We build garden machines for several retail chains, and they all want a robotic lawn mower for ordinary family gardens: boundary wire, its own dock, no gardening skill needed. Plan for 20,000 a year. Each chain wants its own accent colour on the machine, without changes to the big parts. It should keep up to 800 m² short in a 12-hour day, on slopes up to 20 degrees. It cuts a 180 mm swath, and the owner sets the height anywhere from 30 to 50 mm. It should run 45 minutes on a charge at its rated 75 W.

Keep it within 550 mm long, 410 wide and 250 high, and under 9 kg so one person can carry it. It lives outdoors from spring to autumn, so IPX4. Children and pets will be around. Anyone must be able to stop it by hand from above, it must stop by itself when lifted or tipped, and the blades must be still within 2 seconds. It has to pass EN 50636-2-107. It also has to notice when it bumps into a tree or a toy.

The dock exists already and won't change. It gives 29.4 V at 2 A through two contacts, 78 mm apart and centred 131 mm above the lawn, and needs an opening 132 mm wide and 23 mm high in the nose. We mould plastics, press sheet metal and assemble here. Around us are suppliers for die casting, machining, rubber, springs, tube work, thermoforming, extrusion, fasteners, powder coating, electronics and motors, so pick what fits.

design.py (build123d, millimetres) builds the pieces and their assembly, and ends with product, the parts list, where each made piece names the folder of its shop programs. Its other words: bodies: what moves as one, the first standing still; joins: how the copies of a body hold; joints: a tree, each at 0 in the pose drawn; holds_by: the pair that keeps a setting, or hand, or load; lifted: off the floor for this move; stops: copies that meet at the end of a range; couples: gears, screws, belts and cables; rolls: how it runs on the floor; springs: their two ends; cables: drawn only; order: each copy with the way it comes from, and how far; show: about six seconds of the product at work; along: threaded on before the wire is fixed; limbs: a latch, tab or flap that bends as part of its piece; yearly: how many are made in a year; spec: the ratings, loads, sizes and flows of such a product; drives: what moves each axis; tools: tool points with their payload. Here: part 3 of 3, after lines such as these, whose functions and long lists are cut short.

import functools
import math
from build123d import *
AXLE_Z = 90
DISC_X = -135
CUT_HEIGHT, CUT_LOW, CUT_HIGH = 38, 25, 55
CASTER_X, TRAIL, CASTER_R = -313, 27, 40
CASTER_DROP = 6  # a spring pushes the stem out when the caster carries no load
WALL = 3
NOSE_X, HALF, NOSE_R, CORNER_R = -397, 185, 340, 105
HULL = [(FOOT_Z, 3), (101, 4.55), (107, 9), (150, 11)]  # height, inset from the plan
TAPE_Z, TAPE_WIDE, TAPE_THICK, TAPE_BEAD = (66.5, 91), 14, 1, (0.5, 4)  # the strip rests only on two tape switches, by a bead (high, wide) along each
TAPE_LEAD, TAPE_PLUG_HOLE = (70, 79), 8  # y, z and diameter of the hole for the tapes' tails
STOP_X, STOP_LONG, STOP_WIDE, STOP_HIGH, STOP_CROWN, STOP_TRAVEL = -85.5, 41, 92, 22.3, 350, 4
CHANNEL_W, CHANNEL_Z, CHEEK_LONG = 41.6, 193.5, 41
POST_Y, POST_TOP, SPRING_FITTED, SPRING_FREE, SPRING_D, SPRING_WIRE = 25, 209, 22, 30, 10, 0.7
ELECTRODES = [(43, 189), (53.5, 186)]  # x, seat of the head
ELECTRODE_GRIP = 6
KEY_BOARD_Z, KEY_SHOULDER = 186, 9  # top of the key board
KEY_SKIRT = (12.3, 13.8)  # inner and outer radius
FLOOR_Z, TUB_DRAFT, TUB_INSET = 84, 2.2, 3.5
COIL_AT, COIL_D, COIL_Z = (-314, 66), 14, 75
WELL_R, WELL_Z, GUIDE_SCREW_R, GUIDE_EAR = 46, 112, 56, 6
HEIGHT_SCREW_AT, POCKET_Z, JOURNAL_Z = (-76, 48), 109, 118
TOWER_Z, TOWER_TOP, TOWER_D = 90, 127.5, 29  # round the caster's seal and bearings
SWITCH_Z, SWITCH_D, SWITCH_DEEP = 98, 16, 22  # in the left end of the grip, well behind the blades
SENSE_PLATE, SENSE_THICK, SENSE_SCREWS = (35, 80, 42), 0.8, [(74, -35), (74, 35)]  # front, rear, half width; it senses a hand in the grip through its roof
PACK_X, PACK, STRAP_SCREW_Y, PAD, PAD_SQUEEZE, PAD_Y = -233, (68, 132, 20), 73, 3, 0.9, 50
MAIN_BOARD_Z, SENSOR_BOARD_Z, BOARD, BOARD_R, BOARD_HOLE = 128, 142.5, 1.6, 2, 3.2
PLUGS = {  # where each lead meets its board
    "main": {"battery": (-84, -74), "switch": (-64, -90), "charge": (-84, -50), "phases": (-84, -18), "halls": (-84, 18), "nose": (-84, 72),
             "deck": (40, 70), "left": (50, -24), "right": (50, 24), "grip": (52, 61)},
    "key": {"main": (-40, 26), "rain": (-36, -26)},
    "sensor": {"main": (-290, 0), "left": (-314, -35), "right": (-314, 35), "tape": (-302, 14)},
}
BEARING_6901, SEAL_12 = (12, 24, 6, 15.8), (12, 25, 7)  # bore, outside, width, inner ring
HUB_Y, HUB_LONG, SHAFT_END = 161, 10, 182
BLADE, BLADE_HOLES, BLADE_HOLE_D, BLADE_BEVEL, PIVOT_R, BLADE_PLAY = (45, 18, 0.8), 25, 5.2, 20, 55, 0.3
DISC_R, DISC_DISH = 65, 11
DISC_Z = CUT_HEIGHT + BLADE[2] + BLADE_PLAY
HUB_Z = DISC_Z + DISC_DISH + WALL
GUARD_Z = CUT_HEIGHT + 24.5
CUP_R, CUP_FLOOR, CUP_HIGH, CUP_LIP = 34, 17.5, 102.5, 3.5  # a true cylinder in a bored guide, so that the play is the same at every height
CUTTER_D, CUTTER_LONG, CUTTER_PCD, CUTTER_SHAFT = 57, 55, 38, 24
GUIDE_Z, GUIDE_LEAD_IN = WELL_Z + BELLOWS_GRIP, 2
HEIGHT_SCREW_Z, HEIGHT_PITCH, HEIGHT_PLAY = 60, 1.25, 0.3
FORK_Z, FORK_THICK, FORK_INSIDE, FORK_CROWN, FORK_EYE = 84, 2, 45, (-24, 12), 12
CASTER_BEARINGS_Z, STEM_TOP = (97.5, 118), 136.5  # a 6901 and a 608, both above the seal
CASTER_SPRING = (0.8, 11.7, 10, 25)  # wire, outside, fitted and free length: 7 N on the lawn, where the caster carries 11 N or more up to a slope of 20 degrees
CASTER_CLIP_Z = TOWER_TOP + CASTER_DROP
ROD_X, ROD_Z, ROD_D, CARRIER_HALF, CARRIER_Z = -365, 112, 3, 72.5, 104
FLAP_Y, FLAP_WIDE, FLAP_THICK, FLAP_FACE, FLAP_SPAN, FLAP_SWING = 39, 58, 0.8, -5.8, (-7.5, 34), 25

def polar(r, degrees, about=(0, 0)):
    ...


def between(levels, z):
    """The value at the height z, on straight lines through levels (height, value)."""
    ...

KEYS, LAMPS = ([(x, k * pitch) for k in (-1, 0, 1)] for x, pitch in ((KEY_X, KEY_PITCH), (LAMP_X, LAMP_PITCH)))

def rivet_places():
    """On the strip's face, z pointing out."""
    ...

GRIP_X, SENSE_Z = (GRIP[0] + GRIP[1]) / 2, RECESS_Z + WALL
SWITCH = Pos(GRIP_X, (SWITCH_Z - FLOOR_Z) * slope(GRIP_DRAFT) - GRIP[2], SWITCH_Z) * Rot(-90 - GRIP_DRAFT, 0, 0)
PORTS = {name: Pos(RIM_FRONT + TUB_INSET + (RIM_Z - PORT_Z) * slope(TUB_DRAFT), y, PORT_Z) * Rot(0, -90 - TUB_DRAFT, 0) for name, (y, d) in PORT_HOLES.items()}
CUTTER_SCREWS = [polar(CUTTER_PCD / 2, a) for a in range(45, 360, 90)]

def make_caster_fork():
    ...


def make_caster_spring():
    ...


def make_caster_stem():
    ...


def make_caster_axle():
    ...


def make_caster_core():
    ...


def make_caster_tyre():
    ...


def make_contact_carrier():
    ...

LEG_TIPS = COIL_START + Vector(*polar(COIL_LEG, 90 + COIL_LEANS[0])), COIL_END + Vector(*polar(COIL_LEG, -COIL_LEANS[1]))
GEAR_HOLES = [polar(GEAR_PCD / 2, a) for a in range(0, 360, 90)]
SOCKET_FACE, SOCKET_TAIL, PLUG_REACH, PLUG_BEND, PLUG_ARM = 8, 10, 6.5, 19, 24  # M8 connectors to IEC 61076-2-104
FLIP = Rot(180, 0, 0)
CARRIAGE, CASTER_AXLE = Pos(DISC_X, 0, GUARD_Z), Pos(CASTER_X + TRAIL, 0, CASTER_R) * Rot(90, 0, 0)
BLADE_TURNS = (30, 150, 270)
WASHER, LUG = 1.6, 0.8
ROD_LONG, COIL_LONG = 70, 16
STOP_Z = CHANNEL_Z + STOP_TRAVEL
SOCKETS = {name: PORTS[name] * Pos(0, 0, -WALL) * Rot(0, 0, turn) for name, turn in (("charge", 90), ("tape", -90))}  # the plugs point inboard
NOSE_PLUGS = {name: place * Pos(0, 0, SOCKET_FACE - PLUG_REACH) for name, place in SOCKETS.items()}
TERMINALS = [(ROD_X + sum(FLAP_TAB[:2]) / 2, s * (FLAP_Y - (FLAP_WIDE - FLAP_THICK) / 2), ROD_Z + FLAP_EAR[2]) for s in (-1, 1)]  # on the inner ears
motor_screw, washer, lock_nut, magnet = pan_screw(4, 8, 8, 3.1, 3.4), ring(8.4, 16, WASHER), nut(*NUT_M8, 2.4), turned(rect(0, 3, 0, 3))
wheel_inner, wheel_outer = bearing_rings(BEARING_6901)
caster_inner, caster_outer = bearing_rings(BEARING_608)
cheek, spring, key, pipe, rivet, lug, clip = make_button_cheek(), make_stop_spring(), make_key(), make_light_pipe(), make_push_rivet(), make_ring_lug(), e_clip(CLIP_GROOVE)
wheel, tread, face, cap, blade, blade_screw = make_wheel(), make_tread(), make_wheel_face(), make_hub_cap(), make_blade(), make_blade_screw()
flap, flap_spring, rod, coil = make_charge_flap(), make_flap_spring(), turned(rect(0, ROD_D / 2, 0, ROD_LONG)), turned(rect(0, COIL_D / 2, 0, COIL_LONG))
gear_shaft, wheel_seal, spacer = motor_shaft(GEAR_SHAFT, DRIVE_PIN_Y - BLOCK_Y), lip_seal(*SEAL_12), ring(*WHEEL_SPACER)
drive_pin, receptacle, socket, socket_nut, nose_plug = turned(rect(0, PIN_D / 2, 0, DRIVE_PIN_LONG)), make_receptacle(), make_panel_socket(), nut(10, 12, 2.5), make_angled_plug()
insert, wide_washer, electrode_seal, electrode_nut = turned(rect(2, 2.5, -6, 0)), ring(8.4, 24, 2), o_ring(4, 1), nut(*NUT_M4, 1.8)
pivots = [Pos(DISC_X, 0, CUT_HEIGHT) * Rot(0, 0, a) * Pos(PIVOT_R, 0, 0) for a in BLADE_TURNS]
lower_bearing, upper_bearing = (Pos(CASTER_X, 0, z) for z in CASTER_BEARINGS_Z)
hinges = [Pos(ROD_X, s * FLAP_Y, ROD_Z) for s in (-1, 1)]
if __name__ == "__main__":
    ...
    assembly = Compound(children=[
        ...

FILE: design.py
        Pos(DISC_X, 0, DISC_Z + DISC_DISH) * FLIP * washer,  # Disc washer-1
        Pos(DISC_X, 0, DISC_Z + DISC_DISH - WASHER) * FLIP * lock_nut,  # Disc nut-1
        *[place * Pos(0, 0, DISC_Z - CUT_HEIGHT) * FLIP * insert for place in pivots],  # Blade insert
        *[place * blade for place in pivots],  # Blade

        *[place * FLIP * blade_screw for place in pivots],  # Blade screw
        upper_bearing * caster_inner,  # Caster bearing inner-1
        upper_bearing * caster_outer,  # Caster bearing outer-1
        lower_bearing * wheel_inner,  # Lower caster bearing inner-1
        lower_bearing * wheel_outer,  # Lower caster bearing outer-1
        Pos(CASTER_X, 0, TOWER_Z + SEAL_12[2]) * FLIP * wheel_seal,  # Caster seal-1
        upper_bearing * Pos(0, 0, -CASTER_SPRING[2]) * make_caster_spring(),  # Caster spring-1
        Pos(CASTER_X, 0, FORK_Z) * make_caster_fork(),  # Caster fork-1
        Pos(CASTER_X, 0, FORK_Z + FORK_THICK) * make_caster_stem(),  # Caster stem-1
        Pos(CASTER_X, 0, CASTER_CLIP_Z) * clip,  # Caster clip-1
        Pos(CASTER_X, 0, STEM_TOP) * magnet,  # Lift magnet-1
        CASTER_AXLE * make_caster_axle(),  # Caster axle-1
        *[CASTER_AXLE * Rot(a, 0, 0) * Pos(0, 0, FORK_INSIDE / 2 - 2) * wide_washer for a in (0, 180)],  # Thread guard
        CASTER_AXLE * make_caster_core(),  # Caster core-1
        CASTER_AXLE * make_caster_tyre(),  # Caster tyre-1
        Pos(ROD_X, 0, CARRIER_Z) * make_contact_carrier(),  # Contact carrier-1
        *[Pos(ROD_X, s * CARRIER_HALF, ROD_Z) * Rot(s * 90, 0, 0) * rod for s in (-1, 1)],  # Flap rod
        *[place * flap for place in hinges],  # Charge flap
        *[place * Rot(90, 0, 0) * flap_spring for place in hinges],  # Flap spring
        *[Pos(*at) * receptacle for at in TERMINALS],  # Flap terminal
    ])


# ---------------------------------------------------------------- Product

BLACK, GREY, ORANGE = "#2a2a2c plastic", "#3a3a3c plastic", "#e8601c plastic"
UP, DOWN, AFT, FORE, LEFT, RIGHT = [0, 0, 1], [0, 0, -1], [1, 0, 0], [-1, 0, 0], [0, -1, 0], [0, 1, 0]
HANDS = ((1, "left", LEFT, RIGHT), (2, "right", RIGHT, LEFT))  # copy, name, outward, inward
KEY_COLOURS = {"Auto key": "#dc3c3c", "Start key": "#28a050", "Home key": "#2888dc"}
GEARMOTOR = "planetary gear motor 42 mm, 24 V 15 W, 100:1, 45 rpm, 2.2 N m, with Hall encoder and cross-drilled shaft"  # three stages pass on 70%
NOSE_PINS = (("Charge", 3), ("Tape", 4))  # so that the plugs cannot be swapped
CUTTER_MOTOR = "brushless motor 57 mm, 24 V 47 W, 3000 rpm, with Hall sensors and cross-drilled shaft"


def made(name, material, finish, **more):
    return {name: {"folder": name.lower().replace(" ", "_"), "material": material, "finish": finish, **more}}


def bought(what, *names, **more):
    return {name: {"bought": what, **more} for name in names}


def tapped(spots):
    return [{"male": False, "d": 4, "pitch": 0.7, "from": [*at, 0], "to": [*at, -8]} for at in spots]


def thread(male, d, pitch, z0, z1):
    return {"male": male, "d": d, "pitch": pitch, "from": [0, 0, z0], "to": [0, 0, z1]}


def many(name, count, set_number=1):
    return [f"{name}-{(set_number - 1) * count + k + 1}" for k in range(count)]


def put(copies, way=None, travel=30, **more):
    return {"put": copies if isinstance(copies, list) else [copies], **({"from": list(way), "travel": travel} if way else {}), **more}


def built(name, steps, way, travel):
    return [{"group": name, "steps": steps}, put("@" + name, way, travel)]


def wheel_drive_steps(k, hand, out, inward):
    first, second = ([f"Wheel bearing {r}-{2 * k - 1 + i}" for r in ("outer", "inner")] for i in (0, 1))
    motor = [put([f"Gearmotor-{k}", f"Gearmotor shaft-{k}"]), put(f"Drive pin-{k}", AFT), put(f"Motor plate-{k}", out), put(many("Gearmotor screw", 4, k), out)]
    steps = [put(f"Axle block-{k}"), put(first, inward), put(f"Wheel spacer-{k}", out), put(second, out),
             put(f"Wheel shaft-{k}", inward, 70),  # pressed in against a sleeve on the outer bearing's inner ring, so no force passes the balls
             put(f"Circlip-{k}", out, 40), put(f"Wheel seal-{k}", out, 40), *built(f"{hand} motor", motor, inward, 40),
             put(many("Plate screw", 4, k), inward, 120), put(f"Axle gasket-{k}", inward, 120)]
    return [*built(f"{hand} drive", steps, out, 130), put(many("Block screw", 4, k), out, 50)]


def wheel_steps(k, hand, out, inward):
    steps = [put(f"Wheel-{k}"), *[put(row, out, 60) for row in many("Tread", 3, k)], put(f"Wheel face-{k}", out), put(many("Face screw", 3, k), inward, 50)]
    return [*built(f"{hand} wheel", steps, out, 70), put(f"Wheel washer-{k}", out), put(f"Wheel nut-{k}", out), put(f"Hub cap-{k}", out)]


def lead(d, *points, finish="black rubber"):
    """Each point is (place, direction) on the frame, or (body, place, direction)."""
    return {"d": d, "finish": finish, "through": [[p[0] if len(p) == 3 else "frame", list(p[-2]), list(p[-1])] for p in points]}


def plug(board, name, way):
    z = {"main": MAIN_BOARD_Z + BOARD, "sensor": SENSOR_BOARD_Z + BOARD, "key": KEY_BOARD_Z - BOARD}[board]
    return (*PLUGS[board][name], z), way


def leg_tip(k, y):
    return [ROD_X + LEG_TIPS[k].X, y - LEG_TIPS[k].Z, ROD_Z + LEG_TIPS[k].Y]


def socket_tail(name):
    return tuple((SOCKETS[name] * Pos(0, 0, -SOCKET_TAIL)).position), AFT


def plug_arm(name, way):
    return tuple((NOSE_PLUGS[name] * Pos(PLUG_ARM, 0, PLUG_BEND)).position), way


def flap_lead(hand, at, dz):
    """With a loop that lets the carrier hang under the nose while its plug is screwed in."""
    x, y, z = at
    return lead(1.6, (f"{hand} flap", (x, y, z + 15), UP), ((-352, y - 10, 141 + dz), LEFT), ((-350, -56, 140 + dz), LEFT), ((-344, -63, 139 + dz), AFT), ((-338, -56, 138 + dz), RIGHT),
                ((-337, -22, 130 + dz), RIGHT), ((-342, -14, 126 + dz), FORE), plug_arm("charge", LEFT), finish="red rubber" if y < 0 else "black rubber")


def tape_lead(tape_z):
    """From the tape's nearer edge through the hole between the two; both end in one plug."""
    (y, z), s = TAPE_LEAD, math.copysign(1, tape_z - TAPE_LEAD[1])
    x = NOSE_X + NOSE_R - math.sqrt((NOSE_R - between(HULL, z) + TAPE_THICK / 2) ** 2 - y ** 2)
    return lead(1.2, ((x, y, tape_z - s * TAPE_WIDE / 2), (0, 0, -s)), ((x + 4, y + s, z + s), AFT), ((-373, y + s, 90), (0.2, 0, 1)), ((-361, y + s, CARRIER_Z - 3), AFT),
                ((-341, y + s, CARRIER_Z - 4), AFT), ((-330.4, y - 2 + s, 111), UP), ((-332, 66 + s, 128), (-0.2, -0.2, 1)), ((-338, 54, 140 + s), LEFT), ((-342, 24, 142 + s), LEFT),
                ((-345, 14 - s, 133), DOWN), plug_arm("tape", RIGHT))


NOSE_OUT = tuple(Plane(PORTS["vent"]).z_dir)
CUP_TOP, MOTOR_TOP = GUARD_Z + CUP_HIGH + WALL, GUARD_Z + CUP_FLOOR + CUTTER_LONG
product = {
    "name": "Robotic lawn mower",
    "yearly": 20000,
    "pieces": {
        **made("Tub", "PP-GF30", BLACK), **made("Cover", "ASA", GREY), **made("Bumper strip", "TPE", ORANGE),
        **made("Stop button", "ASA", "#e8202a plastic"), **made("Button cheek", "ASA", GREY), **made("Stop spring", "stainless steel 304", "stainless steel"),
        **made("Key panel", "PET", "clear black"), **made("Light pipe", "PC", "#f07850 plastic"),
        **{name: {"folder": "key", "material": "silicone", "finish": f"{colour} plastic"} for name, colour in KEY_COLOURS.items()},
        **made("Main board", "FR4", "green plastic"), **made("Key board", "FR4", "green plastic"), **made("Sensor board", "FR4", "green plastic"),
        **made("Battery strap", "galvanised steel DX51D", "zinc steel"), **made("Battery pad", "foam", "black rubber"),
        **made("Grip electrode", "galvanised steel DX51D", "zinc steel"),
        **made("Axle gasket", "foam", "black rubber"),  # closed-cell EPDM sponge
        **made("Axle block", "PA6-GF30", BLACK), **made("Motor plate", "galvanised steel DX51D", "zinc steel"),
        **made("Wheel shaft", "stainless steel 303", "stainless steel"), **made("Wheel", "PA6-GF30", BLACK), **made("Tread", "TPU", BLACK),
        **made("Wheel face", "ASA", BLACK), **made("Hub cap", "PP", ORANGE),
        **made("Guide housing", "acetal (POM)", BLACK), **made("Motor cup", "PA6-GF30", BLACK), **made("Bellows", "rubber EPDM", "black rubber"),
        **made("Guard", "PP-GF30", BLACK), **made("Height screw", "stainless steel 304", "stainless steel"),
        **made("Disc hub", "stainless steel 303", "stainless steel"), **made("Disc", "PA6-GF30", BLACK),
        **made("Blade", "stainless steel 420", "stainless steel"), **made("Blade screw", "stainless steel 304", "stainless steel"),
        **made("Caster fork", "steel DC01", "zinc steel"), **made("Caster stem", "stainless steel 304", "stainless steel", set=True),
        **made("Caster axle", "stainless steel 304", "stainless steel", set=True), **made("Caster core", "PP", BLACK), **made("Caster tyre", "TPE", BLACK),
        **made("Contact carrier", "PA6-GF30", BLACK), **made("Charge flap", "brass C260", "nickel"),
        **made("Flap spring", "stainless steel 304", "stainless steel", flexible=True),
        **made("Caster spring", "stainless steel 304", "stainless steel"),
        **bought(GEARMOTOR, "Gearmotor", material="steel", finish="zinc steel", grams=640, threads=tapped(GEAR_HOLES)),
        **bought(GEARMOTOR, "Gearmotor shaft", material="steel", finish="steel", grams=11),
        **bought(CUTTER_MOTOR, "Cutter motor", material="steel", finish="blackened steel", grams=680, threads=tapped(CUTTER_SCREWS)),
        **bought(CUTTER_MOTOR, "Cutter rotor", material="steel", finish="steel", grams=12),
        **bought("lithium-ion pack 7S1P 18650, 25.9 V 3 Ah, 10 A, with protection board and thermistor", "Battery", material="PVC", finish="#2a5aa8 plastic", grams=390),
        **bought("pick-up coil 100 mH on a ferrite core, in a rubber sleeve 14 x 16, with shielded lead", "Wire coil", material="rubber EPDM", finish="black rubber", grams=10),
        **bought("self-adhesive tape switch 14 x 1, normally open, 30 V 50 mA, with 8k2 end resistor", "Tape switch", "Upper tape switch", material="PVC", finish="black plastic",
                 grams=12, flexible=True),
        **bought("sealed snap-in latching main switch with boot, hole 16, 30 V 10 A", "Main switch", material="PA6", finish="black plastic", grams=9),
        **bought("snap-in membrane vent, hole 12", "Vent", material="PA6", finish="black plastic", grams=1.5),
        **{f"{name} socket": {"bought": f"circular connector M8 A, {pins} pins, panel, rear mount with seal, 3 A", "material": "brass", "finish": "nickel", "grams": 5.7,
                              "threads": [thread(True, 10, 0.75, 0, SOCKET_FACE), thread(False, 8, 1, 1, SOCKET_FACE)]} for name, pins in NOSE_PINS},
        **{f"{name} plug": {"bought": f"circular cable plug M8 A, {pins} pins, angled, 3 A", "material": "PA6", "finish": "black plastic", "grams": 6,
                            "threads": [thread(True, 8, 1, 0, PLUG_REACH)]} for name, pins in NOSE_PINS},
        **bought("panel nut M10 x 0.75, 12 across flats", "Socket nut", material="brass", finish="nickel", grams=1, threads=[thread(False, 10, 0.75, 0, 2.5)]),
        **bought("push-on receptacle 2.8 x 0.8, DIN 46247, with insulation crimp", "Flap terminal", material="brass", finish="tin", grams=0.3, flexible=True),
        **bought("closed-cell EPDM sponge sealing cord 3.5 mm, spliced to a ring", "Rim seal", material="foam", finish="black rubber", grams=6),
        **bought("nylon push rivet 5 x 10, head 16", "Push rivet", material="PA6", finish=BLACK, grams=0.5),
        **bought("ring terminal M4, 0.5 mm2", "Ring lug", "Grip lug", material="brass", finish="tin", grams=0.5),
        **bought("stainless hinge pin 3 x 70, knurled at one end", "Flap rod", material="stainless steel 304", finish="stainless steel", grams=3.9),
        **bought("rotary shaft seal 12 x 25 x 7, type A, nbr", "Wheel seal", "Caster seal", material="rubber NBR", finish="black rubber", grams=4),
        **bought("rotary shaft seal 8 x 22 x 7, type A, nbr", "Cutter seal", material="rubber NBR", finish="black rubber", grams=3.5),
        **bought("ground spacer ring 12.2 x 16 x 4", "Wheel spacer", material="steel", finish="steel", grams=2.6),
        **bought("slotted spring pin ISO 8752 3 x 20, heavy duty, 6.32 kN", "Hub pin", material="spring steel", finish="blackened steel", grams=0.7, flexible=True),
        **bought("shaft circlip DIN 471 12 x 1, groove 11.5 x 1.1", "Circlip", material="spring steel", finish="blackened steel", grams=0.5, flexible=True),
        **bought("large washer ISO7093 M8, 24 x 2, zinc steel", "Thread guard", material="steel", finish="zinc steel", grams=6.2),
        **bought("TAPPING 3.5x16", "Rim screw", "Carrier screw", "Deck screw", "Block screw", "Strap screw", "Electrode screw"), **bought("TAPPING 3.5x13", "Guard screw"),
        **bought("TAPPING 3.5x19", "Guide screw"), **bought("TAPPING 3.5x32", "Long rim screw"), **bought("TAPPING 2.9x25", "Sensor board screw"),
        **bought("TAPPING 2.9x9.5", "Cheek screw", "Key board screw", "Main board screw", "Plate screw"), **bought("TAPPING 2.9x13", "Face screw"),
        **bought("ISO7045 M4x8", "Gearmotor screw", "Cutter motor screw"),  # motor and blade screws have a locking patch that their names leave out
        **bought("ISO4762 M4x12", "Rain electrode", finish="stainless steel"),
        **bought("hardened dowel pin 3 m6 x 18, steel, ISO 8734", "Drive pin", material="hardened steel, 60 HRC", finish="ground steel", grams=1),
        **bought("INSERT M4x6", "Blade insert"), **bought("INSERT M8x8", "Height nut"),
        **bought("ISO10511 M4", "Electrode nut"), **bought("ISO4035 M8", "Height stop nut", finish="stainless steel"), **bought("ISO7040 M8", "Wheel nut", "Disc nut"),
        **bought("ISO7089 M8", "Wheel washer", "Disc washer", "Height screw washer"), **bought("DIN6799 6", "Height screw clip"), **bought("DIN6799 7", "Caster clip"),
        **{name: {"bought": f"sealed ball bearing {size}", "material": "steel", "finish": "steel", "grams": grams} for name, size, grams in (
            ("Wheel bearing inner", "6901-2RS", 4), ("Wheel bearing outer", "6901-2RS", 7), ("Caster bearing inner", "608-2RS", 4), ("Caster bearing outer", "608-2RS", 8),
            ("Lower caster bearing inner", "6901-2RS", 4), ("Lower caster bearing outer", "6901-2RS", 7))},
        **bought("ORING 3x1", "Cheek seal"), **bought("ORING 4x1", "Electrode seal"), **bought("ORING 8x1.5", "Height screw seal"), **bought("MAGNET 6x3", "Stop magnet", "Lift magnet"),
    },
    "bodies": {
        "frame": ["Tub-1", "Cover-1"],
        **{f"{hand} wheel": [f"{name}-{k}" for name in ("Gearmotor shaft", "Drive pin", "Wheel shaft", "Wheel spacer", "Circlip", "Wheel", "Wheel face", "Wheel washer", "Wheel nut", "Hub cap")]
           + many("Wheel bearing inner", 2, k) + many("Tread", 3, k) + many("Face screw", 3, k) for k, hand, *_ in HANDS},
        "height screw": ["Height screw-1", "Height screw clip-1", "Height stop nut-1"],
        "carriage": ["Motor cup-1", "Cutter seal-1", "Cutter motor-1", "Guard-1", "Height nut-1", *many("Cutter motor screw", 4), *many("Guard screw", 4)],
        "disc": ["Cutter rotor-1", "Disc hub-1", "Hub pin-1", "Disc-1", "Disc washer-1", "Disc nut-1", *many("Blade insert", 3), *many("Blade screw", 3)],
        **{f"blade {k}": [f"Blade-{k}"] for k in (1, 2, 3)},
        "swivel": ["Caster bearing inner-1", "Lower caster bearing inner-1"],
        "fork": ["Caster fork-1", "Caster stem-1", "Caster clip-1", "Lift magnet-1", "Caster axle-1", *many("Thread guard", 2)],
        "caster wheel": ["Caster core-1", "Caster tyre-1"],
        "stop button": ["Stop button-1", *many("Stop magnet", 2)],
        **{f"{hand} flap": [f"Charge flap-{k}", f"Flap terminal-{k}"] for k, hand, *_ in HANDS},
    },
    "joins": [
        *[[copy, "Cover-1", "glue"] for copy in ("Tape switch-1", "Upper tape switch-1", "Key panel-1")],
        *[[copy, "Battery strap-1", "glue"] for copy in many("Battery pad", 2)],
        *[[copy, "Stop button-1", "glue"] for copy in many("Stop magnet", 2)], ["Lift magnet-1", "Caster stem-1", "glue"],  # all north pole up
        *[[copy, "Cover-1", "snap"] for copy in many("Push rivet", 4)], *[[copy, "Cover-1", "glue"] for copy in many("Light pipe", 3)],
        *[[copy, "Tub-1", "snap"] for copy in ("Main switch-1", "Vent-1")], *[[copy, "Tub-1", "press"] for copy in many("Wire coil", 2)],
        *[[copy, "Tub-1", "press"] for copy in ("Caster bearing outer-1", "Lower caster bearing outer-1", "Caster seal-1")],
        *[[copy, f"Axle block-{k}", "press"] for k in (1, 2) for copy in (*many("Wheel bearing outer", 2, k), f"Wheel seal-{k}")],
        *[[copy, f"Wheel shaft-{k}", "press"] for k in (1, 2) for copy in many("Wheel bearing inner", 2, k)],
        *[[copy, f"Wheel-{k}", "press"] for k in (1, 2) for copy in many("Tread", 3, k)],
        *[[f"Hub cap-{k}", f"Wheel face-{k}", "snap"] for k in (1, 2)], *[[f"Circlip-{k}", f"Wheel shaft-{k}", "snap"] for k in (1, 2)],
        ["Cutter seal-1", "Motor cup-1", "press"], ["Hub pin-1", "Disc hub-1", "press"], ["Hub pin-1", "Cutter rotor-1", "press"],
        *[[f"Drive pin-{k}", f"Gearmotor shaft-{k}", "press"] for k in (1, 2)], *[[f"Flap terminal-{k}", f"Charge flap-{k}", "clamp"] for k in (1, 2)],
        ["Height nut-1", "Guard-1", "press"], *[[copy, "Disc-1", "press"] for copy in many("Blade insert", 3)],  # knurled and melted in
        ["Height stop nut-1", "Height screw-1", "glue"],  # high-strength thread lock
        ["Height screw clip-1", "Height screw-1", "snap"], ["Caster clip-1", "Caster stem-1", "snap"],
        ["Caster stem-1", "Caster fork-1", "stake"], ["Caster axle-1", "Caster fork-1", "stake"], ["Caster tyre-1", "Caster core-1", "overmould"],
        *[[copy, "Contact carrier-1", "press"] for copy in many("Flap rod", 2)],
    ],
    "joints": [
        *[{"name": f"{hand} wheel", "type": "hinge", "on": "frame", "moves": f"{hand} wheel", "at": [0, out[1] * HUB_Y, AXLE_Z], "axis": LEFT} for k, hand, out, _ in HANDS],
        {"name": "height screw", "type": "hinge", "on": "frame", "moves": "height screw", "at": [*HEIGHT_SCREW_AT, POCKET_Z], "axis": DOWN,
         "range": [(z - CUT_HEIGHT) * 360 / HEIGHT_PITCH for z in (CUT_LOW, CUT_HIGH)]},
        {"name": "cutting height", "type": "slide", "on": "frame", "moves": "carriage", "at": [DISC_X, 0, GUIDE_Z], "axis": UP, "range": [CUT_LOW - CUT_HEIGHT, CUT_HIGH - CUT_HEIGHT]},
        {"name": "disc", "type": "hinge", "on": "carriage", "moves": "disc", "at": [DISC_X, 0, HUB_Z], "axis": UP},
        *[{"name": f"blade {k + 1}", "type": "hinge", "on": "disc", "moves": f"blade {k + 1}", "at": [*polar(PIVOT_R, a, (DISC_X, 0)), CUT_HEIGHT], "axis": UP}
          for k, a in enumerate(BLADE_TURNS)],
        {"name": "caster swivel", "type": "hinge", "on": "frame", "moves": "swivel", "at": [CASTER_X, 0, TOWER_Z], "axis": UP},
        {"name": "caster drop", "type": "slide", "on": "swivel", "moves": "fork", "at": [CASTER_X, 0, TOWER_Z], "axis": DOWN, "range": [0, CASTER_DROP], "holds_by": "load", "lifted": True},
        {"name": "caster wheel", "type": "hinge", "on": "fork", "moves": "caster wheel", "at": [CASTER_X + TRAIL, 0, CASTER_R], "axis": LEFT},
        {"name": "stop", "type": "slide", "on": "frame", "moves": "stop button", "at": [STOP_X, 0, STOP_Z], "axis": DOWN, "range": [0, STOP_TRAVEL]},
        *[{"name": f"{hand} flap", "type": "hinge", "on": "frame", "moves": f"{hand} flap", "at": [ROD_X, out[1] * FLAP_Y, ROD_Z], "axis": RIGHT, "range": [0, FLAP_SWING]}
          for k, hand, out, _ in HANDS],
    ],
    "limbs": [{"name": name.lower(), "of": f"{name}-1", "box": [[-8.6, -8.6, 5], [8.6, 8.6, 22]], "at": [x - KEY_SKIRT[0], y, KEY_BOARD_Z + KEY_SHOULDER], "axis": RIGHT,
               "range": [0, 2.2]} for name, (x, y) in zip(KEY_COLOURS, KEYS)],  # each key sinks straight by 0.4 under the film
    "couples": [{"follows": "cutting height", "drive": "height screw", "ratio": HEIGHT_PITCH / 360, "between": ["Height nut-1", "Height screw-1"]}],
    "stops": [
        {"joint": "cutting height", "at": CUT_LOW - CUT_HEIGHT, "between": ["Height nut-1", "Height stop nut-1"]},
        {"joint": "cutting height", "at": CUT_HIGH - CUT_HEIGHT, "between": ["Guard-1", "Height screw-1"]},
        {"joint": "caster drop", "at": 0, "between": ["Caster stem-1", "Caster bearing inner-1"]},
        {"joint": "caster drop", "at": CASTER_DROP, "between": ["Caster clip-1", "Tub-1"]},
        {"joint": "stop", "at": 0, "between": ["Stop button-1", "Button cheek-1"]},
        {"joint": "stop", "at": STOP_TRAVEL, "between": ["Stop button-1", "Cover-1"]},
        *[{"joint": f"{hand} flap", "at": end, "between": [f"Charge flap-{k}", "Contact carrier-1"]} for k, hand, *_ in HANDS for end in (0, FLAP_SWING)],
    ],
    "springs": [
        *[{"copy": f"Stop spring-{k}", "from": ["frame", [STOP_X, out[1] * POST_Y, CHANNEL_Z]], "to": ["stop button", [STOP_X, out[1] * POST_Y, CHANNEL_Z + SPRING_FITTED]]}
          for k, hand, out, _ in HANDS],
        *[{"copy": f"Flap spring-{k}", "from": ["frame", leg_tip(1, out[1] * FLAP_Y)], "to": [f"{hand} flap", leg_tip(0, out[1] * FLAP_Y)]} for k, hand, out, _ in HANDS],
        {"copy": "Caster spring-1", "from": ["swivel", [CASTER_X, 0, CASTER_BEARINGS_Z[1]]], "to": ["fork", [CASTER_X, 0, CASTER_BEARINGS_Z[1] - CASTER_SPRING[2]]]},
        {"copy": "Bellows-1", "from": ["frame", [DISC_X, 0, WELL_Z]], "to": ["carriage", [DISC_X, 0, GUARD_Z]]},  # it only folds, and carries nothing
    ],
    "rolls": {"along": FORE, "wheels": [["left wheel", *many("Tread", 3, 1)], ["right wheel", *many("Tread", 3, 2)], ["caster wheel", "Caster tyre-1"]]},
    "drives": [
        *[{"joint": f"{hand} wheel", "by": [f"Gearmotor-{k}", f"Gearmotor shaft-{k}"], "rated": 2.2, "peak": 4, "speed": 270, "brake": False} for k, hand, *_ in HANDS],
        {"joint": "disc", "by": ["Cutter motor-1", "Cutter rotor-1"], "rated": 0.15, "peak": 0.3, "speed": 18000, "brake": False},
    ],
    "tools": [{"on": "Disc-1", "at": [DISC_X, 0, CUT_HEIGHT], "payload_kg": 0}],
    # Pack, 25.9 V, 7.6 A at the peak: battery lead, 10 A fuse, main switch, main board.
    # Charging, 29.4 V 2 A: flaps, terminals, charge plug and socket, 3 A fuse, a switch that the controller closes from 0 to 45 C until the current tapers, diode.
    # Motor rail, 25.9 V, through a soft-starting switch that stop, lift, tilt or a hand in the grip latches open: an H-bridge and a six-core lead to each gearmotor
    # (1.65 A at the peak, with its Hall encoder); the three-phase bridge and the phase lead to the cutter motor (4 A at the peak), whose Hall lead goes to the controller.
    # The same latch drops a relay that shorts both wheel motors, and shorts the cutter motor through its bridge, without the controller.
    # The converters are fed from the pack or from the dock, each through a diode, so the controller also starts on the dock with a pack that has cut off.
    # 12 V, 0.1 A, and 5 V, 1 A, from step-down converters: gate drivers; the motors' Hall sensors and the buzzer. 3.3 V, 0.6 A, from a regulator: controller, gyroscope, Wi-Fi module, key and sensor boards.
    # Deck lead: three keys, three lamps, a line for each stop sensor, rain electrodes. Nose lead: both wire coils, lift sensor, tape switches (by their plug and socket). Grip lead: its electrode.
    "cables": [
        lead(5, ((PACK_X + PACK[0] / 2, -56, FLOOR_Z + 17), AFT), ((-178, -62, 116), (1, -0.3, 1)), ((-110, -72, 152), (1, 0, 0.3)), plug("main", "battery", DOWN), finish="red rubber"),
        lead(4, (tuple((SWITCH * Pos(0, 0, -SWITCH_DEEP)).position), LEFT), ((GRIP_X + 13, -96, 108), (1, 0, 0.5)), ((76, -88, 132), UP), ((55, -88, 153), FORE), ((-45, -90, 155), FORE),
             plug("main", "switch", DOWN), finish="red rubber"),
        lead(1.2, ((SENSE_SCREWS[1][0], SENSE_SCREWS[1][1] + 13, SENSE_Z + SENSE_THICK + LUG / 2), RIGHT), ((72, 58, 121), (-0.2, 0.5, 1)), ((68, 61, 136), UP), ((60, 61, 147), FORE), plug("main", "grip", DOWN)),
        *[lead(4, ((0, out[1] * 10.5, AXLE_Z + 11), UP), ((22, out[1] * 14, 120), AFT), ((60, out[1] * 20, 120), AFT), ((76, out[1] * 22, 137), UP),
               ((63, out[1] * 24, 153), FORE), plug("main", hand, DOWN)) for k, hand, out, _ in HANDS],
        *[lead(d, ("carriage", (DISC_X - 8, y, MOTOR_TOP), UP), ("carriage", (DISC_X + 2, y, CUP_TOP - 6), (0.4, 0, 1)), ((-108, y, 187), AFT), ((-88, y, 165), (0.3, 0, -1)),
               plug("main", name, DOWN)) for name, d, y in (("phases", 4, -18), ("halls", 3, 18))],
        lead(4, plug("main", "deck", UP), ((24, 66, 152), FORE), ((-25, 82, 150), FORE), ((-58, 60, 154), LEFT), ((-52, 34, 163), (0.6, -0.6, 0.4)), plug("key", "main", UP)),
        lead(4, plug("main", "nose", UP), ((-105, 68, 150), FORE), ((-200, 70, 142), FORE), ((-255, 35, 154), (-1, -1, 0.3)), ((-278, 8, 164.5), (-1, -0.6, 0)), plug("sensor", "main", DOWN)),
        *[lead(2.5, ((COIL_AT[0], out[1] * COIL_AT[1], COIL_Z + COIL_LONG), UP), ((COIL_AT[0], out[1] * (COIL_AT[1] + 3), 140.5), UP), ((COIL_AT[0], out[1] * 50, 161.5), inward),
               plug("sensor", hand, DOWN), finish="grey rubber") for k, hand, out, inward in HANDS],
        *[lead(1.5, ((x, out[1] * 13, z - ELECTRODE_GRIP - LUG / 2), out), ((x - 10, out[1] * 22, 173), (-1, 0, -0.3)), ((-20, out[1] * 8 - 18, 169), (-1, -0.5, 0)),
               plug("key", "rain", UP)) for (x, z), (k, hand, out, _) in zip(ELECTRODES, HANDS)],
        flap_lead("left", TERMINALS[0], -1), flap_lead("right", TERMINALS[1], 1),
        lead(3.5, socket_tail("charge"), ((-270, -58, 130), AFT), ((-125, -56, 148), AFT), plug("main", "charge", DOWN), finish="red rubber"),
        *[tape_lead(z) for z in TAPE_Z],
        lead(2.5, socket_tail("tape"), ((-303, 54, 142.5), UP), ((-302, 42, 160.5), LEFT), ((-302, 24, 161.5), LEFT), plug("sensor", "tape", DOWN)),
    ],
    "order": [
        put("Tub-1"),
        put(["Caster bearing outer-1", "Caster bearing inner-1"], DOWN, 50), put(["Lower caster bearing outer-1", "Lower caster bearing inner-1"], DOWN), put("Caster seal-1", DOWN),
        put("Height screw-1", DOWN, 70), put("Height screw seal-1", UP), put("Height screw washer-1", UP), put("Height screw clip-1", FORE, 12),
        put("Bellows-1", UP, 110), put("Guide housing-1", UP, 60), put(many("Guide screw", 4), UP, 60),
        *built("cutter", [put("Motor cup-1"), put("Cutter seal-1", DOWN), put(["Cutter motor-1", "Cutter rotor-1"], UP, 120), put(many("Cutter motor screw", 4), DOWN),
                          put("Disc hub-1", DOWN), put("Hub pin-1", AFT)], UP, 130),
        *built("guard", [put("Guard-1"), put("Height nut-1", DOWN)], DOWN, 60), put(many("Guard screw", 4), DOWN), put("Height stop nut-1", DOWN),
        *[step for hand in HANDS for step in wheel_drive_steps(*hand)],
        put("Caster spring-1", DOWN, 40),
        *built("caster", [put("Caster fork-1"), put("Caster stem-1", UP, 10),
                          *built("caster wheel", [put("Caster core-1"), put("Caster tyre-1", in_place="poured")], DOWN, 60),  # injected over the core
                          put(many("Thread guard", 2), DOWN), put("Caster axle-1", LEFT, 60)], DOWN, 60),  # the stem slides in grease
        put("Caster clip-1", FORE, 10), put("Lift magnet-1", UP),
        put(many("Wire coil", 2), UP, 90), put("Main switch-1", tuple(Plane(SWITCH).z_dir), 25), put("Vent-1", NOSE_OUT, 12),
        put("Grip electrode-1", UP, 60), put("Grip lug-1", UP, 60), put(many("Electrode screw", 2), UP, 60),
        put(["Charge socket-1", "Tape socket-1"], [-v for v in NOSE_OUT], 12), put(many("Socket nut", 2), NOSE_OUT, 12),
        put("Battery-1", UP, 80), *built("strap", [put("Battery strap-1"), put(many("Battery pad", 2), DOWN)], UP, 60), put(many("Strap screw", 2), UP, 60),
        put("Sensor board-1", UP), put(many("Sensor board screw", 2), UP), put("Main board-1", UP), put(many("Main board screw", 4), UP), put("Rim seal-1", UP),
        *built("cover", [
            put("Cover-1"), put("Key panel-1", UP), put(many("Stop spring", 2), UP),
            *built("button", [put("Stop button-1"), put(many("Stop magnet", 2), DOWN)], UP, 30),
            put(many("Cheek seal", 2), UP), put(many("Button cheek", 2), UP), put(many("Cheek screw", 2), DOWN),
            put(many("Electrode seal", 2), UP), put(many("Rain electrode", 2), UP), put(many("Ring lug", 2), DOWN), put(many("Electrode nut", 2), DOWN),
            put(many("Light pipe", 3), DOWN), put([f"{name}-1" for name in KEY_COLOURS], DOWN),
            put("Key board-1", DOWN, 50), put(many("Key board screw", 4), DOWN),
            put(["Tape switch-1", "Upper tape switch-1"], FORE, 300), put("Bumper strip-1", FORE, 300),
            *[put(copy, tuple(place.z_dir), 15) for copy, place in zip(many("Push rivet", 4), rivet_places())]], UP, 170),
        put(many("Rim screw", 2) + many("Long rim screw", 2), DOWN, 40), put(many("Deck screw", 2), UP),
        {"group": "contacts", "steps": [put("Contact carrier-1"), put(many("Charge flap", 2), UP, 50), put(many("Flap spring", 2), UP, 50),
                                        put("Flap rod-1", LEFT, 75), put("Flap rod-2", RIGHT, 75), put(many("Flap terminal", 2), UP)]},
        put(["Tape plug-1", "Charge plug-1"], NOSE_OUT, 10),
        put("@contacts", path=[[0, 0, -16], [-5, 0, 0], [0, 0, -85]]), put(many("Carrier screw", 2), DOWN),
        *[step for hand in HANDS for step in wheel_steps(*hand)],
        *built("disc", [put("Disc-1"), put(many("Blade insert", 3), DOWN), put(many("Blade", 3), DOWN), put(many("Blade screw", 3), DOWN)], DOWN, 30),
        put("Disc washer-1", DOWN), put("Disc nut-1", DOWN),
    ],
    "show": [
        {"move": {"height screw": (CUT_LOW - CUT_HEIGHT) * 360 / HEIGHT_PITCH}, "seconds": 0.7},
        {"move": {"height screw": 7 * 360 / HEIGHT_PITCH}, "seconds": 0.9},
        {"light": True, "seconds": 0.2},
        {"move": {"roll": 600, "disc": 3600}, "seconds": 2, "steady": True},
        {"move": {"roll": 550, "disc": 4680, "caster swivel": 180}, "seconds": 0.7, "steady": True},
        {"move": {"roll": 200, "disc": 6480}, "seconds": 1.2, "steady": True},
        {"move": {"stop": STOP_TRAVEL, "disc": 6840}, "seconds": 0.4},
        {"move": {"stop": 0}, "seconds": 0.3},
    ],
    "spec": {"size": [492, 370, 220], "grams": 7500, "volts": 25.9, "watts": 75, "ip": 4, "run_hours": 0.75},  # IPX4; the mass is an estimate: the maker gives none
}
